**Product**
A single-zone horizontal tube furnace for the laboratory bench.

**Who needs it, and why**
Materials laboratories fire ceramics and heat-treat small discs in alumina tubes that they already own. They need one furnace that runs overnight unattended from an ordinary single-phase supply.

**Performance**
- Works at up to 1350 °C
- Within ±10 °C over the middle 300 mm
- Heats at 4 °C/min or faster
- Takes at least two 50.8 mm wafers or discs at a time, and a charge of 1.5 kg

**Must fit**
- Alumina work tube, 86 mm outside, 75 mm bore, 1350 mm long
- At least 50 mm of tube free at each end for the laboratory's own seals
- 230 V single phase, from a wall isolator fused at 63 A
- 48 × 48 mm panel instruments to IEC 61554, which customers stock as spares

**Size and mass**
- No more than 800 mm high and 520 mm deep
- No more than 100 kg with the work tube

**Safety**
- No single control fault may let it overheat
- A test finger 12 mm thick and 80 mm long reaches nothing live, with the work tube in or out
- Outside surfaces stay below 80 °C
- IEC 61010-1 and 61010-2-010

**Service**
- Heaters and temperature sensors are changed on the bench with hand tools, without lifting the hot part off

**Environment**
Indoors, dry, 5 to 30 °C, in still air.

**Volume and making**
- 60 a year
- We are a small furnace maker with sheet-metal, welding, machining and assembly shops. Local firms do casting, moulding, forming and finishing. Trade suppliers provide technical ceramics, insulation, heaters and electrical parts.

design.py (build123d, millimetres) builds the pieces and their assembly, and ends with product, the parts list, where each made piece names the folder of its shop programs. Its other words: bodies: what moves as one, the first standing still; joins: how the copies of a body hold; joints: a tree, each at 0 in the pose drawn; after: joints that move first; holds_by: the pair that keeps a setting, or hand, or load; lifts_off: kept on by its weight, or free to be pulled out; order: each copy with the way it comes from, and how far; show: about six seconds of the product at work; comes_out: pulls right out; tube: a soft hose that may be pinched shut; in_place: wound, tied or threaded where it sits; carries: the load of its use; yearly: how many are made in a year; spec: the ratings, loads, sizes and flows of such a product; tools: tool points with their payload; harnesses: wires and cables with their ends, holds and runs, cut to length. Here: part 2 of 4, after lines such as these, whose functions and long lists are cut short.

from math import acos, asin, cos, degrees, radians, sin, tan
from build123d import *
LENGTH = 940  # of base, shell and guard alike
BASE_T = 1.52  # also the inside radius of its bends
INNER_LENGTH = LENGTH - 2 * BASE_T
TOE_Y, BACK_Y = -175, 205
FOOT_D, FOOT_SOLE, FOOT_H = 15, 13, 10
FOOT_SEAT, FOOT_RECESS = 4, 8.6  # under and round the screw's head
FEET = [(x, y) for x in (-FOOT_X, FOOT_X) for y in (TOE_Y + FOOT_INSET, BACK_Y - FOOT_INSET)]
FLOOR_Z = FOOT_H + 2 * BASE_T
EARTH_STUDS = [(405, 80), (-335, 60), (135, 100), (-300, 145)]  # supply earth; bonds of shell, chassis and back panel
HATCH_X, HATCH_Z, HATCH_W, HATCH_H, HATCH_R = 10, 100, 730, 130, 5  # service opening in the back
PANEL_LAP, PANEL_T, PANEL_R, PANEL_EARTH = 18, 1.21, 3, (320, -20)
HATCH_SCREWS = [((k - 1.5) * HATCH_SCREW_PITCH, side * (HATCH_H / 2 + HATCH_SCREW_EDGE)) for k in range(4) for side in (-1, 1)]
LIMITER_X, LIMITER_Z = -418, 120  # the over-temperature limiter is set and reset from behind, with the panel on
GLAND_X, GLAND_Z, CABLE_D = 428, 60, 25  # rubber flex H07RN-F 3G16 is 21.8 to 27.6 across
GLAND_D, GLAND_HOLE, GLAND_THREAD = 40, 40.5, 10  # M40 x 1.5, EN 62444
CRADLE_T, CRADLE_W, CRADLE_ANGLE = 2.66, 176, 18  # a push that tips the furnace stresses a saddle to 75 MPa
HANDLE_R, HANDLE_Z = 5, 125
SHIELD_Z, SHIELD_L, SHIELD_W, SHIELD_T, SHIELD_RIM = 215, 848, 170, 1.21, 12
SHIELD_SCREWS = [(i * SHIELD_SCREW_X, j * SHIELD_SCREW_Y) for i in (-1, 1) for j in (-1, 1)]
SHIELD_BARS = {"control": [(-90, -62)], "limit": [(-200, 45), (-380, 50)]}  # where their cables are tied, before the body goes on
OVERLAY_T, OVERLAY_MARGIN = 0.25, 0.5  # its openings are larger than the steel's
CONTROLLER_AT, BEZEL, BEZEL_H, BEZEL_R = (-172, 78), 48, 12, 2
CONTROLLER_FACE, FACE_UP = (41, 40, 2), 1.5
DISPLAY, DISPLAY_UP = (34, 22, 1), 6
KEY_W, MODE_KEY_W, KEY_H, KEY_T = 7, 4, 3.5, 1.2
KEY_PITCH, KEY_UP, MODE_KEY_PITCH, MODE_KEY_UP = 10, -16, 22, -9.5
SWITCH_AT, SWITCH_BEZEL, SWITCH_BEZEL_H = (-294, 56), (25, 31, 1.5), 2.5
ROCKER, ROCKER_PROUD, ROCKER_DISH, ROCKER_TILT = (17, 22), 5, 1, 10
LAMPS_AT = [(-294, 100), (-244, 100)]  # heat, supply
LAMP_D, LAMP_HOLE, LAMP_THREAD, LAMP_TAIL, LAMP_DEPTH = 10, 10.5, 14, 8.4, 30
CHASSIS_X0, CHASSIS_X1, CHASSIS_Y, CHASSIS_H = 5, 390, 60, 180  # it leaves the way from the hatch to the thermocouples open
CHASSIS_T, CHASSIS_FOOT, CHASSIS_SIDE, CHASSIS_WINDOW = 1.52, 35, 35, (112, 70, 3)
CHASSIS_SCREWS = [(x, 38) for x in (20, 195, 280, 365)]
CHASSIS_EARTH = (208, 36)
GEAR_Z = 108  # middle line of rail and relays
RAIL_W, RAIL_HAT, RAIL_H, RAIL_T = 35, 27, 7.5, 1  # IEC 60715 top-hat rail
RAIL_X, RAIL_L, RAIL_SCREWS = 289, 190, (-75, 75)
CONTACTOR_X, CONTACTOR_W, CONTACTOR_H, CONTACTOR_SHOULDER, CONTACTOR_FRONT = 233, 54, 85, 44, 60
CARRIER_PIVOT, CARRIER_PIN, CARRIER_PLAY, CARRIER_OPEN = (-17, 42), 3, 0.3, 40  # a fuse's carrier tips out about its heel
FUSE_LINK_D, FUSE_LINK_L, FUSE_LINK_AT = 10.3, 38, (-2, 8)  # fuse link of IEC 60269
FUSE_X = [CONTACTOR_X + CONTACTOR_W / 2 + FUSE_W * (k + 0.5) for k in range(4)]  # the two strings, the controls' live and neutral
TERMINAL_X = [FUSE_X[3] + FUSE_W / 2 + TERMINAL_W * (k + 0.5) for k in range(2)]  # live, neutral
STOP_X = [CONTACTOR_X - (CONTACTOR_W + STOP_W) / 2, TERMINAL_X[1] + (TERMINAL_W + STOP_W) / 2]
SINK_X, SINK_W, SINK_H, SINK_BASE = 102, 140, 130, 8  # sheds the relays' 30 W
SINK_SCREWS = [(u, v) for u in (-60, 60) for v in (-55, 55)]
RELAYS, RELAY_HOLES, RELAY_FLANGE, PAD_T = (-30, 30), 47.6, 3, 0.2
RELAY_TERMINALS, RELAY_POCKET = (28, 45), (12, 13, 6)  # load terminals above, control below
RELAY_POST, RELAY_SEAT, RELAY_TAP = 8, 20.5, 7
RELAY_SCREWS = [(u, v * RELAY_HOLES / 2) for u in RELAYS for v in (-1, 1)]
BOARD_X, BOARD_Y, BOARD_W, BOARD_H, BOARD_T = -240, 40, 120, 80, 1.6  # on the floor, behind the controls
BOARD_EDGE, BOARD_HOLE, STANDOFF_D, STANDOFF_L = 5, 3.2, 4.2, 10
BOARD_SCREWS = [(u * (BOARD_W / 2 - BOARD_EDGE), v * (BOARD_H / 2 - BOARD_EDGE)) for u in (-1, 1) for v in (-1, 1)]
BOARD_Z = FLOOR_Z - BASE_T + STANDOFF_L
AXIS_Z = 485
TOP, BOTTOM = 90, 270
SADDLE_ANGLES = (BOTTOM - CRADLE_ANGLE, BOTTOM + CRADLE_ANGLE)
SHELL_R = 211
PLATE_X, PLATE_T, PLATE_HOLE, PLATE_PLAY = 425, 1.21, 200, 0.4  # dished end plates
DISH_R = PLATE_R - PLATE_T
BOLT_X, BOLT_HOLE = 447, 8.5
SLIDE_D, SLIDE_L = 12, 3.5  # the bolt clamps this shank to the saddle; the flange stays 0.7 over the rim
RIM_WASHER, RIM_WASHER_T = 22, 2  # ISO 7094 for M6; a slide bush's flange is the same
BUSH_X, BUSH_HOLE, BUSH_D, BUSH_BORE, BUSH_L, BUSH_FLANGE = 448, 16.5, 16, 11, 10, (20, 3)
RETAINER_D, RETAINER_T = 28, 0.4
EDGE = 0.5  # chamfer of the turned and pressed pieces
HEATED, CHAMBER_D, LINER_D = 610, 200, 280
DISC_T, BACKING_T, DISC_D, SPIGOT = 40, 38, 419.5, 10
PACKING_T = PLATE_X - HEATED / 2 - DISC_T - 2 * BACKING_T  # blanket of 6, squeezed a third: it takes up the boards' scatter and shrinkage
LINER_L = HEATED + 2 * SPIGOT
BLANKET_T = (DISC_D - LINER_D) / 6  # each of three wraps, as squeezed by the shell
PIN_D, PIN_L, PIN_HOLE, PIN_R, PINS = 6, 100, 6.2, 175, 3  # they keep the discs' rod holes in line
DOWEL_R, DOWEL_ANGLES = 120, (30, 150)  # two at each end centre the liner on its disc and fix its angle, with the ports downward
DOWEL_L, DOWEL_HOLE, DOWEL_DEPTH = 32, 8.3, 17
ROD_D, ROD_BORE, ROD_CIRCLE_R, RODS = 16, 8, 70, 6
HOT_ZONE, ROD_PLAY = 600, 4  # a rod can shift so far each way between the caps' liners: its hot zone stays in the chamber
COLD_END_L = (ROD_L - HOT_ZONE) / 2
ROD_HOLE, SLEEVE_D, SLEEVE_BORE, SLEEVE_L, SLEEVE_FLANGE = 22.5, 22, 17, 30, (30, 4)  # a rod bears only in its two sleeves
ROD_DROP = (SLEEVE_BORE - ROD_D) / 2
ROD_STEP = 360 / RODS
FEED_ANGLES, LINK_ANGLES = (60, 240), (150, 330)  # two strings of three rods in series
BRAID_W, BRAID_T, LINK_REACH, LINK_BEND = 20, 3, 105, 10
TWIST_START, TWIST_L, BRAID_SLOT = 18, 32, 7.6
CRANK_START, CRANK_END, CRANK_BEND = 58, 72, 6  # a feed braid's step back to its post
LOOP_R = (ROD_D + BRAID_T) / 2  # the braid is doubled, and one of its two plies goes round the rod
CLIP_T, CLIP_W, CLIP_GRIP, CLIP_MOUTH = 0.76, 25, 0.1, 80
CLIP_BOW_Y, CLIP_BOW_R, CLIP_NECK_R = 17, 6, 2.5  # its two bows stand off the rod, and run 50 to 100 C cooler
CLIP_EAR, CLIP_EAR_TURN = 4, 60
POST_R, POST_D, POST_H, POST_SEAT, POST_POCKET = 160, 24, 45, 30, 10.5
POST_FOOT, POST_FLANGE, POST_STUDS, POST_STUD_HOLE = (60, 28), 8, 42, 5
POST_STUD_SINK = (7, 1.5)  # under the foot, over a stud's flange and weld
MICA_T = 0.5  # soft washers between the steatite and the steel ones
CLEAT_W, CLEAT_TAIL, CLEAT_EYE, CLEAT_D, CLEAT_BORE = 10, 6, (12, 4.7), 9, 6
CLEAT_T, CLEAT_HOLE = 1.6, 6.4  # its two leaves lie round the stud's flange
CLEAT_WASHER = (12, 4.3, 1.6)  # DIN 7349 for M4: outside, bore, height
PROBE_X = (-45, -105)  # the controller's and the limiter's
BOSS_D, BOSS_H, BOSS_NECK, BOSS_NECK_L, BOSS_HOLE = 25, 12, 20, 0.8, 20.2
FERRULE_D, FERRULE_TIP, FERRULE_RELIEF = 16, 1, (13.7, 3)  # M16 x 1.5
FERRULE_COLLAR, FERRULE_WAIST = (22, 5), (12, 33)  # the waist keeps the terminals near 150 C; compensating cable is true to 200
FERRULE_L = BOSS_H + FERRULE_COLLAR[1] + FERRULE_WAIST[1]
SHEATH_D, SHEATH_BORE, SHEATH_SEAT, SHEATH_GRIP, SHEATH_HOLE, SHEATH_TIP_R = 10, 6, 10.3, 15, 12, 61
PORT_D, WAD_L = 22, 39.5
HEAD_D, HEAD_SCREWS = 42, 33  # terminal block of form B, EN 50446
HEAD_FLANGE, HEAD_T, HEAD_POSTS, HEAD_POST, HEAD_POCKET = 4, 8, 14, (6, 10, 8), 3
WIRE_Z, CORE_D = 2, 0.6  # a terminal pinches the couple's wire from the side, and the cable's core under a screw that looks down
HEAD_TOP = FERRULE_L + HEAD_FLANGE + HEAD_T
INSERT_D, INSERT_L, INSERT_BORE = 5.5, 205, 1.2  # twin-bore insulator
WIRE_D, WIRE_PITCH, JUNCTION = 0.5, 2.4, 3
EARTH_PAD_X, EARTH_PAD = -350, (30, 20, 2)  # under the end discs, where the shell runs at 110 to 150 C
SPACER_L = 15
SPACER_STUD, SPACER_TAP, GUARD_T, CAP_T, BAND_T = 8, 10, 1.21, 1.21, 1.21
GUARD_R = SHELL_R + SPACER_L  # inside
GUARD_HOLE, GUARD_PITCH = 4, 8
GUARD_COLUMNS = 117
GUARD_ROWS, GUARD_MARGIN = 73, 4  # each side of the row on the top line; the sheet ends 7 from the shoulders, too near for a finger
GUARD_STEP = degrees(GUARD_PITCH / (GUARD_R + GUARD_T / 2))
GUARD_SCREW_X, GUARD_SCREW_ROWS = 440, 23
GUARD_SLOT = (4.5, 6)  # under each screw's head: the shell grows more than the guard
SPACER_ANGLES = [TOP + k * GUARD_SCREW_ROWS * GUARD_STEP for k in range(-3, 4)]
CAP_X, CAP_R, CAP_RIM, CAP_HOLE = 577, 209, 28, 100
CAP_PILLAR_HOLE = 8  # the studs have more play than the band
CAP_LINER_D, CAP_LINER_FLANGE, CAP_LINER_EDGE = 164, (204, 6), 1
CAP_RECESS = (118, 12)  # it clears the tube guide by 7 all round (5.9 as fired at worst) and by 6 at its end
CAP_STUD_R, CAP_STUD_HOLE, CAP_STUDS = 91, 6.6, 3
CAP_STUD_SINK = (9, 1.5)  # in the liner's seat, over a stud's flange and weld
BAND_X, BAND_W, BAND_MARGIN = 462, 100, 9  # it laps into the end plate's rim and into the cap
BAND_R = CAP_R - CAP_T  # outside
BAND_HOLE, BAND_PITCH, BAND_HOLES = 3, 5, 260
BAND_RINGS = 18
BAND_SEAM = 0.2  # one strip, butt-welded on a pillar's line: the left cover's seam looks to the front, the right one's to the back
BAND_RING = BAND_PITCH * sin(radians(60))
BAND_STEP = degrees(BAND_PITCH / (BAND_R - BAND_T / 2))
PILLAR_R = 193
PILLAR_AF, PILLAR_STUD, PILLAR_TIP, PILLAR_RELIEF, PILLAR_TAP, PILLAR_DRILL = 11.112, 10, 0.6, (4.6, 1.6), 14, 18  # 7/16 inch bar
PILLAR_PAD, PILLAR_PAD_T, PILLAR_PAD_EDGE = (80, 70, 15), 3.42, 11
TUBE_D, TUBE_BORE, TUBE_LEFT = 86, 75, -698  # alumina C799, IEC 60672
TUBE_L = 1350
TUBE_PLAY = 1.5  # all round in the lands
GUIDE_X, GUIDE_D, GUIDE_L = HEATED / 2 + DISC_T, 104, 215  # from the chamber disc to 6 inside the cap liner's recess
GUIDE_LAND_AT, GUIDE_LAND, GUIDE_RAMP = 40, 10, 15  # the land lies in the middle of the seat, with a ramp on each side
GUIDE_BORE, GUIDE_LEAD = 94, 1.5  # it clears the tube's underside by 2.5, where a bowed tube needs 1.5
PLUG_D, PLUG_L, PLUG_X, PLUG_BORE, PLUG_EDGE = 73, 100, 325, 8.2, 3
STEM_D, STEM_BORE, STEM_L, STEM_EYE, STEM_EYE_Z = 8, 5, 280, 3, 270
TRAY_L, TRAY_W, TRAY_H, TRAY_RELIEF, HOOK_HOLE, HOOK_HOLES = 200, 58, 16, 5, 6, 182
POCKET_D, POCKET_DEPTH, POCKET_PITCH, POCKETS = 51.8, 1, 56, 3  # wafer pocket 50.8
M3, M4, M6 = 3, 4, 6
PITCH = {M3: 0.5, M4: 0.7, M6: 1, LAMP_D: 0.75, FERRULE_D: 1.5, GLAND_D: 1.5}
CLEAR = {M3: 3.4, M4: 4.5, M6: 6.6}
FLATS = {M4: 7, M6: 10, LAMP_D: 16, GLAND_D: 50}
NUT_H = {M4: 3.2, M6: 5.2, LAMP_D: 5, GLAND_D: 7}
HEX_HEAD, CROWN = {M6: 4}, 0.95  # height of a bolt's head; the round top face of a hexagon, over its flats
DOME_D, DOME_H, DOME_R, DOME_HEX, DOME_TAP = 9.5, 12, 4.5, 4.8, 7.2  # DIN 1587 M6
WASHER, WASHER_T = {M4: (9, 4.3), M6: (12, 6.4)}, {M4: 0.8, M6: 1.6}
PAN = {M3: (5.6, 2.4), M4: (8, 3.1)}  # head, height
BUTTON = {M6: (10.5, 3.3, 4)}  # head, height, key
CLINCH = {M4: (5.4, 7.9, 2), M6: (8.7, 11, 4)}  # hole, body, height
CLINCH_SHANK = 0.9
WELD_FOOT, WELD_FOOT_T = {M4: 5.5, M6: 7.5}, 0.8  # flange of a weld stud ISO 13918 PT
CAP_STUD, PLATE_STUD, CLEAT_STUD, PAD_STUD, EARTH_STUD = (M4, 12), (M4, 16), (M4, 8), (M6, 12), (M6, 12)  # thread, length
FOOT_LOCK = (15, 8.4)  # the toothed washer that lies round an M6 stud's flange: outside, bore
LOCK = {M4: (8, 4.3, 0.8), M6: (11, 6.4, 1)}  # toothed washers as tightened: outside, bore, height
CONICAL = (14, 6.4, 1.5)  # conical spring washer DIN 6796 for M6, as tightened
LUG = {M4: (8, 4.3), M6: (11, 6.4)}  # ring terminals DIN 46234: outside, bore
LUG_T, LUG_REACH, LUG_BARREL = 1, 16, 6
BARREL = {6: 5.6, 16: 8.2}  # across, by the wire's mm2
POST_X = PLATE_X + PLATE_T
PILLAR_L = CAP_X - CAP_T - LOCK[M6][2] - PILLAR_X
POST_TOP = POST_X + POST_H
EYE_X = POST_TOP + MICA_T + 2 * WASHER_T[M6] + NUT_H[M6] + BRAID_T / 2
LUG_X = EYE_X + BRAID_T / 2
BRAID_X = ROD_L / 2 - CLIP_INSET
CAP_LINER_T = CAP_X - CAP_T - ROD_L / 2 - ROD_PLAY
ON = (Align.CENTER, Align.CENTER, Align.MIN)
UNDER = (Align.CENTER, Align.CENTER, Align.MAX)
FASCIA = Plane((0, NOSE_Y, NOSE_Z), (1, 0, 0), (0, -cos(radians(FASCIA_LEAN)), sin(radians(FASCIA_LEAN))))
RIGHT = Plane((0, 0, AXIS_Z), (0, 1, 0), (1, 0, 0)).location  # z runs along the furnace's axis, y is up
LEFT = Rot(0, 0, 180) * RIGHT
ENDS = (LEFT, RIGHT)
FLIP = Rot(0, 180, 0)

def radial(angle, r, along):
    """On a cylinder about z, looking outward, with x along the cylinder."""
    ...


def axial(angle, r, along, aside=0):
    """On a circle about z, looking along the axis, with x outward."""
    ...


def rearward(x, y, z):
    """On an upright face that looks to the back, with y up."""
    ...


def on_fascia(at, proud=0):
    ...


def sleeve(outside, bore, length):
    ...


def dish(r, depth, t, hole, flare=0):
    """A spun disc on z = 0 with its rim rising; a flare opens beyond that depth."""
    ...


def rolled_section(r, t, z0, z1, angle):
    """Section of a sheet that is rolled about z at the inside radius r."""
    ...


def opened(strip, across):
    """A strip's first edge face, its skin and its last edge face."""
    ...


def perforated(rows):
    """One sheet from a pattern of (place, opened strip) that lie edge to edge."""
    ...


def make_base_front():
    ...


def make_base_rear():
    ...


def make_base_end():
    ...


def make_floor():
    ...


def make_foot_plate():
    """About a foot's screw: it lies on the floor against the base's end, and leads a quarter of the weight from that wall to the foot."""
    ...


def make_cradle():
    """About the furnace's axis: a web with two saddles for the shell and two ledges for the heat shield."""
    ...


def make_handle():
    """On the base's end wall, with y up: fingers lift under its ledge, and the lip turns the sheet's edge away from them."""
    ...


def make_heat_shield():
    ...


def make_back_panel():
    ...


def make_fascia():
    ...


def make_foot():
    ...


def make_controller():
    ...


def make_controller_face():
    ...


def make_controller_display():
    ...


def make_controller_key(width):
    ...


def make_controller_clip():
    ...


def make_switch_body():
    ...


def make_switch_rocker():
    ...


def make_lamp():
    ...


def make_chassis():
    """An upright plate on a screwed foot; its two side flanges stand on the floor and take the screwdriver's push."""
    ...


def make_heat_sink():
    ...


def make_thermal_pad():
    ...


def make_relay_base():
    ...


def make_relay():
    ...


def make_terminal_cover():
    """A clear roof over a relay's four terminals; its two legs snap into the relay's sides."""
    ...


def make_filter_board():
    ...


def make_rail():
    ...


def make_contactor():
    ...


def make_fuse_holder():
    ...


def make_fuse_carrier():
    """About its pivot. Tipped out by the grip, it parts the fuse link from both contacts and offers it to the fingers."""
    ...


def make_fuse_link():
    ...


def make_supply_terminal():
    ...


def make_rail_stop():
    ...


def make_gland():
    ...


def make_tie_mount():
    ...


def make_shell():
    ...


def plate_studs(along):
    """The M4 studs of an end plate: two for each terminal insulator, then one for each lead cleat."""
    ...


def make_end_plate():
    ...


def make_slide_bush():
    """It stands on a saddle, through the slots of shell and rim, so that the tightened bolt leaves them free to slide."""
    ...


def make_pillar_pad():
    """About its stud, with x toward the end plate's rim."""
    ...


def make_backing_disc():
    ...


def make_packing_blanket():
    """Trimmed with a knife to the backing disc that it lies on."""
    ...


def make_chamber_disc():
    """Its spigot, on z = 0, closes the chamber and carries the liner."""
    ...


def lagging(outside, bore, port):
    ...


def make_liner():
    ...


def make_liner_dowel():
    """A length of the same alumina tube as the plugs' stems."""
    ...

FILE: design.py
def make_port_wad():
    """Soft wool that fills a port of the liner round the sheath, and keeps the chamber's radiation off the blankets."""
    return sleeve(PORT_D, SHEATH_HOLE, WAD_L)


def make_blanket(layer):
    return lagging(LINER_D + 2 * (layer + 1) * BLANKET_T, LINER_D + 2 * layer * BLANKET_T, SHEATH_HOLE)


def make_tube_guide():
    """Its land carries the work tube, and its wall shuts the rods' live ends off from the cap's hole, with the tube in or out."""
    land, bore, half = TUBE_D / 2 + TUBE_PLAY, GUIDE_BORE / 2, GUIDE_LAND / 2
    with BuildPart() as part:
        with BuildSketch(Plane.XZ):
            with Locations((bore, 0)):
                Rectangle(GUIDE_D / 2 - bore, GUIDE_L, align=Align.MIN)
            with Locations((0, GUIDE_LAND_AT)):
                Polygon((bore, -half - GUIDE_RAMP), (bore, half + GUIDE_RAMP), (land, half), (land, -half), align=None)
        revolve(axis=Axis.Z)
        for end in (0, -1):
            chamfer(part.edges().group_by(Axis.Z)[end], GUIDE_LEAD)
    return part.part


def make_heating_rod():
    """The resistive middle of a one-piece element."""
    return sleeve(ROD_D, ROD_BORE, HOT_ZONE)


def make_cold_end():
    """The same element's end, of low resistance: it takes the current through the end discs, from a tip that is sprayed with aluminium."""
    return sleeve(ROD_D, ROD_BORE, COLD_END_L)


def flanged_bush(outside, bore, length, flange, thick):
    with BuildPart() as part:
        Cylinder(outside / 2, length, align=ON)
        Cylinder(flange / 2, thick, align=UNDER)
        Hole(bore / 2)
        chamfer(part.edges().group_by(Axis.Z)[0] + part.edges().group_by(Axis.Z)[-1], EDGE)
    return part.part


def make_rod_sleeve():
    return flanged_bush(SLEEVE_D, SLEEVE_BORE, SLEEVE_L, *SLEEVE_FLANGE)


def make_link_braid():
    """About the furnace's axis: a loop on each of two neighbouring rods, and a slack bow between them."""
    ways = [Vector(1, 0).rotate(Axis.Z, side * ROD_STEP / 2) for side in (-1, 1)]
    loops = [way * ROD_CIRCLE_R for way in ways]
    with BuildPart() as part:
        with BuildSketch():
            with BuildLine():
                FilletPolyline(loops[0], ways[0] * LINK_REACH, ways[1] * LINK_REACH, loops[1], radius=LINK_BEND)
                offset(amount=BRAID_T / 2)
            make_face()
        extrude(amount=BRAID_W / 2, both=True)
        with Locations(*loops):
            Cylinder(LOOP_R, BRAID_W)
            Hole(ROD_D / 2)
    return part.part


def make_feed_braid():
    """About its rod: a loop, a quarter twist, a slack crank and a flat, slotted end for the terminal post."""
    reach, twisted, eye = POST_R - ROD_CIRCLE_R, TWIST_START + TWIST_L, EYE_X - BRAID_X
    with BuildPart() as part:
        for k in range(5):
            with BuildSketch(Plane.YZ.offset(TWIST_START + k * TWIST_L / 4)):
                Rectangle(BRAID_T, BRAID_W, rotation=k * 90 / 4)
        loft()
        Box(TWIST_START, BRAID_T, BRAID_W, align=(Align.MIN, Align.CENTER, Align.CENTER))
        with BuildSketch(Plane.XZ):
            with BuildLine():
                FilletPolyline(*[(x, z - BRAID_T / 2) for x, z in ((twisted, 0), (CRANK_START, 0), (CRANK_END, eye), (reach + BRAID_W / 2, eye))],
                               radius=CRANK_BEND)
                offset(amount=BRAID_T, side=Side.LEFT)
            make_face()
        extrude(amount=BRAID_W / 2, both=True)
        Cylinder(LOOP_R, BRAID_W)
        with BuildSketch():
            Circle(ROD_D / 2)
            with Locations((reach, 0)):
                SlotOverall(BRAID_SLOT, CLEAR[M6])
        extrude(amount=BRAID_W - eye, both=True, mode=Mode.SUBTRACT)
    return part.part


def clip_arcs():
    """(radius, turn) of the arcs of a clip's gripping side, from the middle of its back: back, neck, bow, neck, jaw, ear."""
    r = LOOP_R - CLIP_GRIP
    to_rod, to_bow = r + CLIP_NECK_R, CLIP_BOW_R + CLIP_NECK_R
    at_rod = degrees(acos((to_rod ** 2 + CLIP_BOW_Y ** 2 - to_bow ** 2) / (2 * to_rod * CLIP_BOW_Y)))
    at_bow = degrees(asin(to_rod * sin(radians(at_rod)) / to_bow))
    neck = (CLIP_NECK_R, at_rod + at_bow - 180)
    return [(r, 90 - at_rod), neck, (CLIP_BOW_R, 360 - 2 * at_bow), neck, (r, 90 - at_rod - CLIP_MOUTH / 2), (CLIP_NECK_R, -CLIP_EAR_TURN)]


def make_rod_clip():
    """A back and two jaws squeeze the braid's loop on its rod, sprung by a bow at each side; pliers spread the ears to slide it on."""
    with BuildPart() as part:
        with BuildSketch():
            with BuildLine():
                for side in (-1, 1):
                    spot, heading = Vector(CLIP_GRIP - LOOP_R, 0), Vector(0, -side)
                    for r, turn in clip_arcs():
                        arc = JernArc(spot, heading, r, side * turn)
                        spot, heading = arc @ 1, arc % 1
                    Line(spot, spot + heading * CLIP_EAR)
                offset(amount=CLIP_T, side=Side.LEFT)
            make_face()
        extrude(amount=CLIP_W / 2, both=True)
    return part.part


def make_terminal_insulator():
    """The terminal bolt's head lies deep in a hexagon pocket, far from the earthed plate."""
    with BuildPart() as part:
        Cylinder(POST_D / 2, POST_H, align=ON)
        chamfer(part.edges().sort_by(Axis.Z)[-1], 2 * EDGE)
        with BuildSketch():
            SlotOverall(*POST_FOOT, rotation=90)
        extrude(amount=POST_FLANGE)
        with BuildSketch():
            RegularPolygon(POST_POCKET / 2, 6, major_radius=False)
        extrude(amount=POST_SEAT, mode=Mode.SUBTRACT)
        Hole(CLEAR[M6] / 2)
        with GridLocations(0, POST_STUDS, 1, 2):
            Hole(POST_STUD_HOLE / 2)
            Hole(POST_STUD_SINK[0] / 2, POST_STUD_SINK[1])
    return part.part


def make_lead_cleat():
    with BuildPart() as part:
        with BuildSketch(Plane.XZ):
            with Locations((-CLEAT_TAIL, 0)):
                Rectangle(CLEAT_TAIL + CLEAT_EYE[0], CLEAT_T, align=Align.MIN)
            with Locations(CLEAT_EYE):
                Circle(CLEAT_D / 2)
                Circle(CLEAT_BORE / 2, mode=Mode.SUBTRACT)
        extrude(amount=CLEAT_W / 2, both=True)
        Hole(CLEAT_HOLE / 2)
    return part.part


def make_lead_bush():
    return flanged_bush(BUSH_D, BUSH_BORE, BUSH_L, *BUSH_FLANGE)


def make_bush_retainer():
    return sleeve(RETAINER_D, BUSH_D, RETAINER_T)


def make_thermocouple_boss():
    with BuildPart() as part:
        Cylinder(BOSS_D / 2, BOSS_H, align=ON)
        Cylinder(BOSS_NECK / 2, BOSS_NECK_L, align=UNDER)
        Hole(FERRULE_D / 2)
        chamfer(part.edges().group_by(Axis.Z)[-1], EDGE)
    return part.part


def make_sheath_ferrule():
    """The sheath is cemented into it; it screws into the boss up to its collar, turned by the flange that takes the terminal block."""
    with BuildPart() as part:
        Cylinder(FERRULE_WAIST[0] / 2, FERRULE_L, align=ON)
        Cylinder(FERRULE_RELIEF[0] / 2, BOSS_H, align=ON)
        Cylinder(FERRULE_D / 2, BOSS_H - FERRULE_RELIEF[1], align=ON)
        with Locations((0, 0, BOSS_H)):
            Cylinder(FERRULE_COLLAR[0] / 2, FERRULE_COLLAR[1], align=ON)
        with Locations((0, 0, FERRULE_L)):
            Cylinder(HEAD_D / 2, HEAD_FLANGE, align=ON)
        chamfer(part.edges().filter_by(GeomType.CIRCLE).sort_by(Axis.Z)[0], FERRULE_TIP)
        chamfer(part.edges().filter_by(GeomType.CIRCLE).group_by(SortBy.RADIUS)[-1], EDGE)
        Hole(SHEATH_BORE / 2)
        Hole(SHEATH_SEAT / 2, SHEATH_GRIP)
        with GridLocations(0, HEAD_SCREWS, 1, 2):
            Hole(M4 / 2)
    return part.part


def make_thermocouple_sheath():
    """From 15 beyond the shell's outer face inward; its closed end lies between the two lowest rods, below the reach of a work tube that tilts in one guide."""
    tip = SHEATH_TIP_R - SHELL_R + SHEATH_D / 2
    with BuildPart() as part:
        with BuildSketch(Plane.XZ):
            with BuildLine():
                dome = CenterArc((0, tip), SHEATH_D / 2, -90, 90)
                Line(dome @ 1, (SHEATH_D / 2, SHEATH_GRIP))
                offset(amount=(SHEATH_D - SHEATH_BORE) / 2, side=Side.LEFT)
            make_face()
        revolve(axis=Axis.Z)
    return part.part


def make_thermocouple():
    """The insert's terminal block, under z = 0."""
    with BuildPart() as part:
        Cylinder(HEAD_D / 2, HEAD_T, align=UNDER)
        Hole(INSERT_D / 2)
        with GridLocations(HEAD_POSTS, 0, 2, 1):
            Box(*HEAD_POST[:2], HEAD_POCKET, align=UNDER, mode=Mode.SUBTRACT)
        with GridLocations(0, HEAD_SCREWS, 1, 2):
            Hole(CLEAR[M4] / 2)
    return part.part


def make_twin_bore_insulator():
    with BuildPart() as part:
        Cylinder(INSERT_D / 2, INSERT_L, align=UNDER)
        with GridLocations(WIRE_PITCH, 0, 2, 1):
            Hole(INSERT_BORE / 2)
    return part.part


def make_couple_wire():
    """A leg of platinum and one of platinum-rhodium, each from its terminal to the junction in the sheath's tip."""
    leg = [((HEAD_POSTS + HEAD_POST[0]) / 2, WIRE_Z), (WIRE_PITCH / 2, WIRE_Z), (WIRE_PITCH / 2, -INSERT_L - JUNCTION)]
    with BuildPart() as part:
        with BuildLine(Plane.XZ) as path:
            FilletPolyline(*leg, *[(-x, z) for x, z in reversed(leg)], radius=2 * WIRE_D)
        with BuildSketch(Plane(path.line @ 0, z_dir=path.line % 0)):
            Circle(WIRE_D / 2)
        sweep()
    return part.part


def make_head_terminal():
    wide, deep, high = HEAD_POST
    with BuildPart() as part:
        with Locations((0, 0, high)):
            Box(wide, deep, high + HEAD_POCKET, align=UNDER)
            Hole(M3 / 2, high / 2)
        with Locations(radial(0, 0, WIRE_Z)):
            Hole(WIRE_D / 2)
        with Locations(rearward(0, deep / 2, WIRE_Z)):
            Hole(M3 / 2, deep / 2)
    return part.part


def make_earth_pad():
    with BuildPart() as part:
        with BuildSketch():
            RectangleRounded(*EARTH_PAD)
        extrude(amount=BASE_T)
    return part.part


# ---------------------------------------------------------------- guard and covers
def guard_strip(start, end, screwed=False):
    """One row of the guard, from start to end in pitches about its line of holes."""
    with BuildPart() as part:
        revolve(rolled_section(GUARD_R, GUARD_T, -LENGTH / 2, LENGTH / 2, start * GUARD_STEP), Axis.Z, (end - start) * GUARD_STEP)
        with BuildSketch(Plane.YZ.offset(GUARD_R)):
            with GridLocations(0, GUARD_PITCH, 1, GUARD_COLUMNS):
                Rectangle(GUARD_HOLE, GUARD_HOLE)
            if screwed:
                with GridLocations(0, 2 * GUARD_SCREW_X, 1, 2):
                    Rectangle(*GUARD_SLOT)
        extrude(amount=2 * GUARD_T, both=True, mode=Mode.SUBTRACT)
    return part.part


def make_guard():
    """One perforated sheet, rolled from shoulder to shoulder."""
    edge = 0.5 + GUARD_MARGIN / GUARD_PITCH
    first, last = opened(guard_strip(-edge, 0.5), Axis.Y), opened(guard_strip(-0.5, edge), Axis.Y)
    plain, screwed = opened(guard_strip(-0.5, 0.5), Axis.Y), opened(guard_strip(-0.5, 0.5, screwed=True), Axis.Y)
    rows = [first, *[plain if k % GUARD_SCREW_ROWS else screwed for k in range(1 - GUARD_ROWS, GUARD_ROWS)], last]
    return perforated([(Rot(0, 0, TOP + k * GUARD_STEP), row) for k, row in enumerate(rows, -GUARD_ROWS)])


def make_guard_spacer():
    with BuildPart() as part:
        with BuildSketch():
            RegularPolygon(FLATS[M4] / 2, 6, major_radius=False)
        extrude(amount=SPACER_L)
        Cylinder(M4 / 2, SPACER_STUD, align=UNDER)
        with Locations((0, 0, SPACER_L)):
            Hole(M4 / 2, SPACER_TAP)
    return part.part


def make_cover_cap():
    with BuildPart() as part:
        add(dish(CAP_R, CAP_RIM, CAP_T, CAP_HOLE))
        with PolarLocations(PILLAR_R, 2):
            Hole(CAP_PILLAR_HOLE / 2, CAP_T)
    return part.part


def make_cap_liner():
    """A ceramic ring inside the cap: its face stops the rods, and its recess laps the tube guide's mouth without touching it, too closely for a finger."""
    with BuildPart() as part:
        Cylinder(CAP_LINER_D / 2, CAP_LINER_T, align=ON)
        Cylinder(CAP_LINER_FLANGE[0] / 2, CAP_LINER_FLANGE[1], align=ON)
        with Locations((0, 0, CAP_LINER_T)):
            CounterBoreHole(CAP_HOLE / 2, CAP_RECESS[0] / 2, CAP_RECESS[1])
        chamfer(part.edges().group_by(Axis.Z)[-1], CAP_LINER_EDGE)
        with PolarLocations(CAP_STUD_R, CAP_STUDS):
            Hole(CAP_STUD_HOLE / 2)
            Hole(CAP_STUD_SINK[0] / 2, CAP_STUD_SINK[1])
    return part.part


def band_strip(width, holes=0):
    """A ring of the cover's band, with one row of holes."""
    gap = degrees(BAND_SEAM / BAND_R)
    with BuildPart() as part:
        revolve(rolled_section(BAND_R - BAND_T, BAND_T, 0, width, gap / 2), Axis.Z, 360 - gap)
        if holes:
            with BuildSketch(*[radial(180 + (k - (holes - 1) / 2) * BAND_STEP, BAND_R + BAND_T, width / 2) for k in range(holes)]):
                RegularPolygon(BAND_HOLE / 2, 6, major_radius=False)
            extrude(amount=-3 * BAND_T, mode=Mode.SUBTRACT)
    return opened(part.part, Axis.Z)


def make_cover_band():
    staggered = [band_strip(BAND_RING, BAND_HOLES), band_strip(BAND_RING, BAND_HOLES - 1)]
    lap = BAND_MARGIN + BAND_RINGS * BAND_RING
    return perforated([(Pos(), band_strip(BAND_MARGIN)),
                       *[(Pos(0, 0, BAND_MARGIN + k * BAND_RING), staggered[k % 2]) for k in range(BAND_RINGS)],
                       (Pos(0, 0, lap), band_strip(BAND_W - lap))])


def make_cover_pillar():
    relief_d, relief_w = PILLAR_RELIEF
    with BuildPart() as part:
        with BuildSketch():
            RegularPolygon(PILLAR_AF / 2, 6, major_radius=False)
        extrude(amount=PILLAR_L)
        with Locations((0, 0, PILLAR_L + PILLAR_STUD)):
            Cylinder(relief_d / 2, PILLAR_STUD, align=UNDER)
            Cylinder(M6 / 2, PILLAR_STUD - relief_w, align=UNDER)
        chamfer(part.edges().sort_by(Axis.Z)[-1], PILLAR_TIP)
        Hole(M6 / 2, PILLAR_TAP)
        Hole((M6 - PITCH[M6]) / 2, PILLAR_DRILL)
    return part.part


# ---------------------------------------------------------------- work tube and its furniture
def make_work_tube():
    with BuildPart() as part:
        add(sleeve(TUBE_D, TUBE_BORE, TUBE_L))
        chamfer(part.edges().filter_by(GeomType.CIRCLE), EDGE)
    return part.part


def make_end_plug():
    with BuildPart() as part:
        Cylinder(PLUG_D / 2, PLUG_L, align=ON)
        chamfer(part.edges().filter_by(GeomType.CIRCLE), PLUG_EDGE)
        Hole(PLUG_BORE / 2)
    return part.part


def make_plug_stem():
    """Its bore vents the tube and passes a probe; the loading hook takes it by the cross hole."""
    with BuildPart() as part:
        add(sleeve(STEM_D, STEM_BORE, STEM_L))
        with Locations(radial(0, 0, STEM_EYE_Z)):
            Hole(STEM_EYE / 2)
    return part.part


def make_sample_tray():
    """A hearth tile that rides on its two flanks in the tube's bore, with three pockets and a hole at each end for the hook."""
    with BuildPart() as part:
        with BuildSketch(Plane.YZ):
            with Locations((0, TRAY_RELIEF)):
                Rectangle(TRAY_W, TRAY_H - TRAY_RELIEF, align=(Align.CENTER, Align.MIN))
            Circle(TUBE_BORE / 2, align=(Align.CENTER, Align.MIN), mode=Mode.INTERSECT)
        extrude(amount=TRAY_L / 2, both=True)
        with Locations((0, 0, TRAY_H)):
            with GridLocations(POCKET_PITCH, 0, POCKETS, 1):
                Hole(POCKET_D / 2, POCKET_DEPTH)
            with GridLocations(HOOK_HOLES, 0, 2, 1):
                Hole(HOOK_HOLE / 2)
    return part.part


# ---------------------------------------------------------------- standard parts
def make_pan_screw(d, length):
    head, high = PAN[d]
    with BuildPart() as part:
        Cylinder(head / 2, high, align=ON)
        fillet(part.edges().sort_by(Axis.Z)[-1], high / 2)
        Cylinder(d / 2, length, align=UNDER)
        with Locations((0, 0, high)), PolarLocations(0, 2, angular_range=180):
            Box(d, d / 5, high, mode=Mode.SUBTRACT)
    return part.part


def make_button_screw(d, length):
    head, high, key = BUTTON[d]
    with BuildPart() as part:
        with BuildSketch(Plane.XZ):
            with BuildLine():
                side = Polyline((0.65 * key, high), (0, high), (0, -length), (d / 2, -length), (d / 2, 0), (head / 2, 0), (head / 2, 0.15 * high))
                RadiusArc(side @ 0, side @ 1, head / 2)
            make_face()
        revolve(axis=Axis.Z)
        with BuildSketch(Plane.XY.offset(high)):
            RegularPolygon(key / 2, 6, major_radius=False)
        extrude(amount=-0.6 * high, mode=Mode.SUBTRACT)
    return part.part


def make_set_screw(d, length):
    with BuildPart() as part:
        Cylinder(d / 2, length, align=UNDER)
        with BuildSketch():
            RegularPolygon(d / 4, 6, major_radius=False)
        extrude(amount=-d / 2, mode=Mode.SUBTRACT)
    return part.part


def hexagon(d, high):
    """The blank of a nut or a bolt's head for that thread, with its top corners turned off at 30 degrees."""
    r = FLATS[d] / 2
    with BuildPart() as part:
        with BuildSketch():
            RegularPolygon(r, 6, major_radius=False)
        extrude(amount=high)
        Cone(CROWN * r + high / tan(radians(30)), CROWN * r, high, align=ON, mode=Mode.INTERSECT)
    return part.part


def make_hex_bolt(d, length):
    with BuildPart() as part:
        add(hexagon(d, HEX_HEAD[d]))
        Cylinder(d / 2, length, align=UNDER)
        chamfer(part.edges().sort_by(Axis.Z)[0], EDGE)
    return part.part


def make_nut(d):
    with BuildPart() as part:
        add(hexagon(d, NUT_H[d]))
        Hole(d / 2)
    return part.part


def make_dome_nut():
    with BuildPart() as part:
        Cylinder(DOME_D / 2, DOME_H, align=ON)
        fillet(part.edges().sort_by(Axis.Z)[-1], DOME_R)
        with BuildSketch():
            RegularPolygon(FLATS[M6] / 2, 6, major_radius=False)
        extrude(amount=DOME_HEX)
        Hole(M6 / 2, DOME_TAP)
    return part.part


def make_washer(d):
    return sleeve(*WASHER[d], WASHER_T[d])


def make_mica_washer(d):
    return sleeve(*WASHER[d], MICA_T)


def make_lock_washer(d):
    return sleeve(*LOCK[d])


def make_foot_lock_washer():
    return sleeve(*FOOT_LOCK, LOCK[M6][2])


def make_cleat_washer():
    return sleeve(*CLEAT_WASHER)


def make_rim_washer():
    return sleeve(RIM_WASHER, CLEAR[M6], RIM_WASHER_T)


def make_conical_washer():
    return sleeve(*CONICAL)


def make_standoff():
    return sleeve(STANDOFF_D, M3, STANDOFF_L)


def make_lug(d, barrel):
    """A ring terminal on z = 0; its wire leaves along x."""
    outside, bore = LUG[d]
    with BuildPart() as part:
        with BuildSketch():
            Circle(outside / 2)
            Rectangle(LUG_REACH, barrel - LUG_T, align=(Align.MIN, Align.CENTER))
            Circle(bore / 2, mode=Mode.SUBTRACT)
        extrude(amount=LUG_T)
        with BuildSketch(Plane.YZ.offset(LUG_REACH)):
            RectangleRounded(barrel, barrel, barrel / 3, align=(Align.CENTER, Align.MIN))
        extrude(amount=-LUG_BARREL)
    return part.part


def make_clinch_nut(d):
    hole, body, high = CLINCH[d]
    with BuildPart() as part:
        Cylinder(body / 2, high, align=ON)
        Cylinder(hole / 2, CLINCH_SHANK, align=UNDER)
        Hole(d / 2)
    return part.part


def make_stud(d, length):
    with BuildPart() as part:
        Cylinder(d / 2, length, align=ON)
        chamfer(part.edges().sort_by(Axis.Z)[-1], EDGE)
    return part.part


def make_weld_stud(d, length):
    with BuildPart() as part:
        add(make_stud(d, length))
        Cylinder(WELD_FOOT[d] / 2, WELD_FOOT_T, align=ON)
    return part.part


# ---------------------------------------------------------------- assembly
def at_ends(places, piece):
    """Copies at the left end of the furnace, then the same at the right."""
    return [end * place * piece for end in ENDS for place in places]


def at(places, piece):
    return [place * piece for place in places]


def seated(d):
    """How far from the axis a flat face of that diameter bears inside an end plate's rim."""
    return (DISH_R ** 2 - d ** 2 / 4) ** 0.5


def pins(along):
    return [axial(TOP + k * 360 / PINS, PIN_R, along) for k in range(PINS)]


def dowels(along):
    return [axial(angle, DOWEL_R, along) for angle in DOWEL_ANGLES]


def rods(along):
    return [axial(k * ROD_STEP, ROD_CIRCLE_R, along) for k in range(RODS)]


def posts(along):
    return [axial(angle, POST_R, along) for angle in FEED_ANGLES]


def pillars(along):
    return [axial(angle, PILLAR_R, along) for angle in (0, 180)]


def cap_studs(inward):
    return [IN_CAP * axial(k * 360 / CAP_STUDS, CAP_STUD_R, inward) for k in range(CAP_STUDS)]


def spacers(r):
    return [radial(angle, r, GUARD_SCREW_X) for angle in SPACER_ANGLES]


def saddles(r):
    return [radial(angle, r, BOLT_X) for angle in SADDLE_ANGLES]


SEATED = Pos(0, -ROD_DROP, 0)  # the rods lie at the bottom of their sleeves
IN_CAP = Pos(0, 0, CAP_X - CAP_T) * FLIP
FIXED_SEATS = [LEFT * place * FLIP for place in saddles(seated(RIM_WASHER))]
SLIDING_SEATS = [RIGHT * place * FLIP for place in saddles(SHELL_R)]
BOLT_SEATS = [*[place * Pos(0, 0, RIM_WASHER_T) for place in FIXED_SEATS], *[place * Pos(0, 0, SLIDE_L + RIM_WASHER_T) for place in SLIDING_SEATS]]

PROBES = [RIGHT * radial(BOTTOM, SHELL_R, x) for x in PROBE_X]
HEADS = [probe * Pos(0, 0, HEAD_TOP) for probe in PROBES]
HEAD_TERMINALS = [head * Pos(side * HEAD_POSTS / 2, 0) for head in HEADS for side in (-1, 1)]
ON_SHELL = RIGHT * radial(BOTTOM, SHELL_R, EARTH_PAD_X)
LEAD_LUGS = [post * Rot(0, 0, turn) for post, turn in zip(posts(LUG_X), (-90, 90))]  # upper, lower
EARTH_POINTS = [*[Pos(*stud, FLOOR_Z) * Rot(0, 0, turn) for stud, turn in zip(EARTH_STUDS, (90, -90, 0, 0))],
                rearward(CHASSIS_EARTH[0], CHASSIS_Y, CHASSIS_EARTH[1]), ON_SHELL * Pos(0, 0, BASE_T)]
EARTH_LUGS = [place * Pos(0, 0, LOCK[M6][2]) for place in EARTH_POINTS]
PANEL_POINT = rearward(HATCH_X, BACK_Y, HATCH_Z) * Pos(*PANEL_EARTH) * FLIP * Rot(0, 0, 90)
PANEL_LUG = PANEL_POINT * Pos(0, 0, LOCK[M4][2])
CONTROLLER_FRONT = on_fascia(CONTROLLER_AT, BEZEL_H)
LIMITER_SEAT = rearward(LIMITER_X, BACK_Y, LIMITER_Z)
LIMITER_FRONT = LIMITER_SEAT * Pos(0, 0, BEZEL_H)
KEYS = [Pos((k - 1.5) * KEY_PITCH, KEY_UP) for k in range(4)]
BEHIND_FASCIA = -OVERLAY_T - BASE_T
RAIL_FACE = CHASSIS_Y + RAIL_H
SINK_Y = CHASSIS_Y - CHASSIS_T
ON_SINK = [rearward(SINK_X + u, SINK_Y + PAD_T, GEAR_Z) for u in RELAYS]
RELAY_POSTS = [relay * post * Pos(0, 0, RELAY_SEAT) for relay in ON_SINK for post in GridLocations(*RELAY_TERMINALS, 2, 2)]
CARRIERS = [rearward(x, RAIL_FACE, GEAR_Z) * Pos(0, *CARRIER_PIVOT) for x in FUSE_X]
STANDOFFS = [Pos(BOARD_X + u, BOARD_Y + v, BOARD_Z - STANDOFF_L) for u, v in BOARD_SCREWS]
FLOOR_TIES = {wires: [Pos(x, y, FLOOR_Z) * Rot(0, 0, turn) for x, y, turn in spots] for wires, spots in {
    "left": [(-30, 172, 180), (-200, 172, 180), (-340, 172, 180)], "right": [(320, 165, 0)],
    "feed": [(160, 140, 180), (0, 140, 180), (-160, 140, 180)], "fascia": [(-240, -62, 270)], "limiter": [(-330, 112, 180)],
    "drive": [(-90, -55, 0), (-10, 40, 90)]}.items()}
FLOOR_MOUNTS = [place for places in FLOOR_TIES.values() for place in places]
CHASSIS_TIES = [rearward(22, CHASSIS_Y, 115) * Rot(0, 0, -90)]
SHIELD_TIES = {wire: [Pos(x, y, SHIELD_Z) * FLIP for x, y in bars] for wire, bars in SHIELD_BARS.items()}
END_TIES = [Pos(side * 440, 55, FLOOR_Z) * Rot(0, 0, 270) for side in (-1, 1)]  # the heater leads rise from here to their bushes
TIE_MOUNTS = FLOOR_MOUNTS + END_TIES + CHASSIS_TIES

if __name__ == "__main__":
    assembly = Compound(children=[
        Location() * make_base_front(),  # Base front-1
        Location() * make_base_rear(),  # Base rear-1
        *at([Plane.YZ.offset(x).location for x in (-LENGTH / 2, INNER_LENGTH / 2)], make_base_end()),  # Base end
        Pos(0, 0, FLOOR_Z - BASE_T) * make_floor(),  # Floor-1
        *at_ends([Pos(0, 0, INNER_LENGTH / 2) * FLIP], make_cradle()),  # Cradle
        *at_ends([Pos(0, HANDLE_Z - AXIS_Z, LENGTH / 2)], make_handle()),  # Handle
        *at_ends(saddles(SHELL_R + CRADLE_T), make_clinch_nut(M6)),  # Saddle nut
        *at([Pos(x, y, SHIELD_Z - CRADLE_T) * FLIP for x, y in SHIELD_SCREWS], make_clinch_nut(M4)),  # Ledge nut
        *at([Pos(x, y, FLOOR_Z) * Rot(0, 0, 0 if x > 0 else 180) for x, y in FEET], make_foot_plate()),  # Foot plate
        *at([Pos(x, y, FLOOR_Z - BASE_T) * FLIP for x, y in CHASSIS_SCREWS], make_clinch_nut(M4)),  # Chassis nut
        *at([rearward(HATCH_X + u, BACK_Y - BASE_T, HATCH_Z + v) * FLIP for u, v in HATCH_SCREWS], make_clinch_nut(M4)),  # Hatch nut
        *at([Pos(x, y, 0) for x, y in FEET], make_foot()),  # Foot
        *at([Pos(x, y, FOOT_H - FOOT_SEAT) * FLIP for x, y in FEET], make_pan_screw(M4, 12)),  # Foot screw
        Pos(0, 0, SHIELD_Z) * make_heat_shield(),  # Heat shield-1
        *at([Pos(x, y, SHIELD_Z + SHIELD_T) for x, y in SHIELD_SCREWS], make_pan_screw(M4, 8)),  # Shield screw
        rearward(HATCH_X, BACK_Y, HATCH_Z) * make_back_panel(),  # Back panel-1
        *at([rearward(HATCH_X + u, BACK_Y + PANEL_T, HATCH_Z + v) for u, v in HATCH_SCREWS], make_pan_screw(M4, 6)),  # Panel screw
        PANEL_POINT * Pos(0, 0, -PANEL_T) * make_stud(M4, 8),  # Panel earth stud-1
        PANEL_POINT * make_lock_washer(M4),  # Panel earth washer-1
        PANEL_LUG * make_lug(M4, BARREL[6]),  # Panel lug-1
        PANEL_LUG * Pos(0, 0, LUG_T) * make_nut(M4),  # Panel earth nut-1
        FASCIA.location * make_fascia(),  # Fascia-1

        on_fascia(CONTROLLER_AT) * make_controller(),  # Controller-1
        CONTROLLER_FRONT * Pos(0, FACE_UP) * make_controller_face(),  # Controller face-1
        CONTROLLER_FRONT * Pos(0, DISPLAY_UP) * make_controller_display(),  # Controller display-1
        *at([CONTROLLER_FRONT * key for key in KEYS], make_controller_key(KEY_W)),  # Controller key
        *at([CONTROLLER_FRONT * Pos(side * MODE_KEY_PITCH / 2, MODE_KEY_UP) for side in (-1, 1)],
            make_controller_key(MODE_KEY_W)),  # Controller mode key
        on_fascia(CONTROLLER_AT, BEHIND_FASCIA) * make_controller_clip(),  # Controller clip-1
        on_fascia(SWITCH_AT) * make_switch_body(),  # Switch body-1
        on_fascia(SWITCH_AT) * Rot(-ROCKER_TILT, 0, 0) * make_switch_rocker(),  # Switch rocker-1
        on_fascia(LAMPS_AT[0]) * make_lamp(),  # Heat lamp-1
        on_fascia(LAMPS_AT[1]) * make_lamp(),  # Supply lamp-1
        *at([on_fascia(lamp, BEHIND_FASCIA) * FLIP for lamp in LAMPS_AT], make_nut(LAMP_D)),  # Lamp nut
        LIMITER_SEAT * make_controller(),  # Limiter-1
        LIMITER_FRONT * Pos(0, FACE_UP) * make_controller_face(),  # Limiter face-1
        LIMITER_FRONT * Pos(0, DISPLAY_UP) * make_controller_display(),  # Limiter display-1
        *at([LIMITER_FRONT * key for key in KEYS], make_controller_key(KEY_W)),  # Limiter key
        LIMITER_SEAT * Pos(0, 0, -BASE_T) * make_controller_clip(),  # Controller clip-2
        *at(STANDOFFS, make_standoff()),  # Board standoff
        Pos(BOARD_X, BOARD_Y, BOARD_Z) * make_filter_board(),  # Filter board-1
        *at([place * Pos(0, 0, STANDOFF_L + BOARD_T) for place in STANDOFFS], make_pan_screw(M3, 6)),  # Board screw

        Location() * make_chassis(),  # Chassis-1
        *at([Pos(x, y, FLOOR_Z + CHASSIS_T) for x, y in CHASSIS_SCREWS], make_pan_screw(M4, 6)),  # Chassis screw
        rearward(SINK_X, SINK_Y, GEAR_Z) * make_heat_sink(),  # Heat sink-1
        *at([rearward(SINK_X + u, CHASSIS_Y, GEAR_Z + v) for u, v in SINK_SCREWS], make_pan_screw(M4, 10)),  # Sink screw
        *at([rearward(SINK_X + u, SINK_Y, GEAR_Z) for u in RELAYS], make_thermal_pad()),  # Thermal pad
        *at(ON_SINK, make_relay_base()),  # Relay base
        *at(ON_SINK, make_relay()),  # Solid-state relay
        *at([post * Pos(0, 0, LUG_T) for post in RELAY_POSTS], make_pan_screw(M4, 6)),  # Relay terminal screw
        *at(ON_SINK, make_terminal_cover()),  # Terminal cover
        *at([rearward(SINK_X + u, SINK_Y + PAD_T + RELAY_FLANGE, GEAR_Z + v) for u, v in RELAY_SCREWS], make_pan_screw(M4, 10)),  # Relay screw
        *at([rearward(RAIL_X + u, SINK_Y, GEAR_Z) * FLIP for u in RAIL_SCREWS], make_clinch_nut(M4)),  # Rail nut
        rearward(RAIL_X, CHASSIS_Y, GEAR_Z) * make_rail(),  # Rail-1
        *at([rearward(RAIL_X + u, CHASSIS_Y + RAIL_T, GEAR_Z) for u in RAIL_SCREWS], make_pan_screw(M4, 6)),  # Rail screw
        rearward(CONTACTOR_X, RAIL_FACE, GEAR_Z) * make_contactor(),  # Contactor-1
        *at([rearward(x, RAIL_FACE, GEAR_Z) for x in FUSE_X[:2]], make_fuse_holder()),  # Fuse holder
        *at(CARRIERS[:2], make_fuse_carrier()),  # Fuse carrier
        *at([place * rearward(0, *FUSE_LINK_AT) for place in CARRIERS[:2]], make_fuse_link()),  # Fuse link
        *at([rearward(x, RAIL_FACE, GEAR_Z) for x in FUSE_X[2:]], make_fuse_holder()),  # Control fuse holder
        *at(CARRIERS[2:], make_fuse_carrier()),  # Control fuse carrier
        *at([place * rearward(0, *FUSE_LINK_AT) for place in CARRIERS[2:]], make_fuse_link()),  # Control fuse link
        *at([rearward(x, RAIL_FACE, GEAR_Z) for x in TERMINAL_X], make_supply_terminal()),  # Supply terminal
        *at([rearward(x, RAIL_FACE, GEAR_Z) for x in STOP_X], make_rail_stop()),  # Rail stop
        rearward(GLAND_X, BACK_Y, GLAND_Z) * make_gland(),  # Cable gland-1
        rearward(GLAND_X, BACK_Y - BASE_T, GLAND_Z) * FLIP * make_nut(GLAND_D),  # Gland nut-1
        *at(EARTH_POINTS, make_weld_stud(*EARTH_STUD)),  # Earth stud
        *at(EARTH_POINTS, make_foot_lock_washer()),  # Earth washer
        EARTH_LUGS[0] * make_lug(M6, BARREL[16]),  # Supply earth lug-1
        *at(EARTH_LUGS[1:], make_lug(M6, BARREL[6])),  # Bond lug
        *at([place * Pos(0, 0, LUG_T) for place in EARTH_LUGS], make_nut(M6)),  # Earth nut
        *at(TIE_MOUNTS, make_tie_mount()),  # Tie mount

        RIGHT * make_shell(),  # Shell-1
        *at_ends([Pos(0, 0, PLATE_X)], make_end_plate()),  # End plate
        *at_ends(plate_studs(POST_X)[:4], make_weld_stud(*PLATE_STUD)),  # Plate stud
        *at_ends(plate_studs(POST_X)[4:], make_weld_stud(*CLEAT_STUD)),  # Cleat stud
        *at_ends(pillars(POST_X), make_pillar_pad()),  # Pillar pad
        *at_ends(pillars(POST_X + PILLAR_PAD_T), make_weld_stud(*PAD_STUD)),  # Pillar stud
        *at_ends([place * FLIP for place in pins(PLATE_X)], make_stud(PIN_D, PIN_L)),  # Anchor pin
        *at_ends([Pos(0, 0, along) for along in (PLATE_X - BACKING_T, HEATED / 2 + DISC_T)], make_backing_disc()),  # Backing disc
        *at_ends([Pos(0, 0, PLATE_X - BACKING_T - PACKING_T)], make_packing_blanket()),  # Packing blanket
        *at_ends([Pos(0, 0, HEATED / 2)], make_chamber_disc()),  # Chamber disc
        RIGHT * Pos(0, 0, -LINER_L / 2) * make_liner(),  # Liner-1
        *at_ends(dowels(LINER_L / 2 - DOWEL_DEPTH), make_liner_dowel()),  # Liner dowel
        *at([RIGHT * radial(BOTTOM, CHAMBER_D / 2, x) for x in PROBE_X], make_port_wad()),  # Port wad
        RIGHT * Pos(0, 0, -LINER_L / 2) * make_blanket(0),  # Inner blanket-1
        RIGHT * Pos(0, 0, -LINER_L / 2) * make_blanket(1),  # Middle blanket-1
        RIGHT * Pos(0, 0, -LINER_L / 2) * make_blanket(2),  # Outer blanket-1
        *at_ends([Pos(0, 0, GUIDE_X)], make_tube_guide()),  # Tube guide
        *at(PROBES, make_thermocouple_boss()),  # Thermocouple boss
        *at(PROBES, make_sheath_ferrule()),  # Sheath ferrule
        *at(PROBES, make_thermocouple_sheath()),  # Thermocouple sheath
        *at(HEADS, make_thermocouple()),  # Thermocouple
        *at(HEADS, make_twin_bore_insulator()),  # Twin-bore insulator
        *at(HEADS, make_couple_wire()),  # Couple wire
        *at(HEAD_TERMINALS, make_head_terminal()),  # Head terminal
        *at([place * rearward(0, WIRE_D / 2 + 5, WIRE_Z) for place in HEAD_TERMINALS], make_set_screw(M3, 5)),  # Pinch screw
        *at([place * Pos(0, 0, HEAD_POST[2] + CORE_D) for place in HEAD_TERMINALS], make_pan_screw(M3, 4)),  # Core screw
        *at([head * Pos(0, side * HEAD_SCREWS / 2) for head in HEADS for side in (-1, 1)], make_pan_screw(M4, 12)),  # Head screw
        ON_SHELL * make_earth_pad(),  # Earth pad-1

        *at([RIGHT * SEATED * place for place in rods(-HOT_ZONE / 2)], make_heating_rod()),  # Heating rod
        *at_ends([SEATED * place for place in rods(HOT_ZONE / 2)], make_cold_end()),  # Cold end
        *at_ends([place * FLIP for place in rods(PLATE_X)], make_rod_sleeve()),  # Rod sleeve
        *at_ends([SEATED * axial(angle, 0, BRAID_X) for angle in LINK_ANGLES], make_link_braid()),  # Link braid
        *at_ends([SEATED * axial(angle, ROD_CIRCLE_R, BRAID_X) for angle in FEED_ANGLES], make_feed_braid()),  # Feed braid
        *at_ends([SEATED * place for place in rods(BRAID_X)], make_rod_clip()),  # Rod clip
        *at_ends(posts(POST_X), make_terminal_insulator()),  # Terminal insulator
        *at_ends(plate_studs(POST_X + POST_FLANGE)[:4], make_mica_washer(M4)),  # Insulator mica washer
        *at_ends(plate_studs(POST_X + POST_FLANGE + MICA_T)[:4], make_washer(M4)),  # Insulator washer
        *at_ends(plate_studs(POST_X + POST_FLANGE + MICA_T + WASHER_T[M4])[:4], make_nut(M4)),  # Insulator nut
        *at_ends([post * FLIP for post in posts(POST_X + POST_SEAT)], make_hex_bolt(M6, 40)),  # Terminal bolt
        *at_ends(posts(POST_TOP), make_mica_washer(M6)),  # Post mica washer
        *at_ends(posts(POST_TOP + MICA_T), make_washer(M6)),  # Post washer
        *at_ends(posts(POST_TOP + MICA_T + WASHER_T[M6]), make_nut(M6)),  # Post nut
        *at_ends(posts(EYE_X - BRAID_T / 2 - WASHER_T[M6]), make_washer(M6)),  # Braid washer
        *at_ends(LEAD_LUGS, make_lug(M6, BARREL[6])),  # Lead lug
        *at_ends(posts(LUG_X + LUG_T), make_washer(M6)),  # Terminal washer
        *at_ends(posts(LUG_X + LUG_T + WASHER_T[M6]), make_conical_washer()),  # Conical washer
        *at_ends(posts(LUG_X + LUG_T + WASHER_T[M6] + CONICAL[2]), make_nut(M6)),  # Terminal nut
        *at_ends(plate_studs(POST_X)[4:], make_lead_cleat()),  # Lead cleat
        *at_ends(plate_studs(POST_X + CLEAT_T)[4:], make_cleat_washer()),  # Cleat washer
        *at_ends(plate_studs(POST_X + CLEAT_T + CLEAT_WASHER[2])[4:], make_nut(M4)),  # Cleat nut
        *at_ends([radial(BOTTOM, seated(BUSH_FLANGE[0]), BUSH_X)], make_lead_bush()),  # Lead bush
        *at_ends([radial(BOTTOM, SHELL_R, BUSH_X)], make_bush_retainer()),  # Bush retainer

        *at_ends(spacers(SHELL_R), make_guard_spacer()),  # Guard spacer
        *at_ends([place * FLIP for place in spacers(DISH_R)], make_nut(M4)),  # Spacer nut
        *at(FIXED_SEATS, make_rim_washer()),  # Rim washer
        *at(SLIDING_SEATS, make_slide_bush()),  # Slide bush
        *at(BOLT_SEATS, make_conical_washer()),  # Cradle washer
        *at([place * Pos(0, 0, CONICAL[2]) for place in BOLT_SEATS], make_button_screw(M6, 16)),  # Cradle bolt
        RIGHT * make_guard(),  # Guard-1
        *at_ends(spacers(GUARD_R + GUARD_T), make_pan_screw(M4, 8)),  # Guard screw
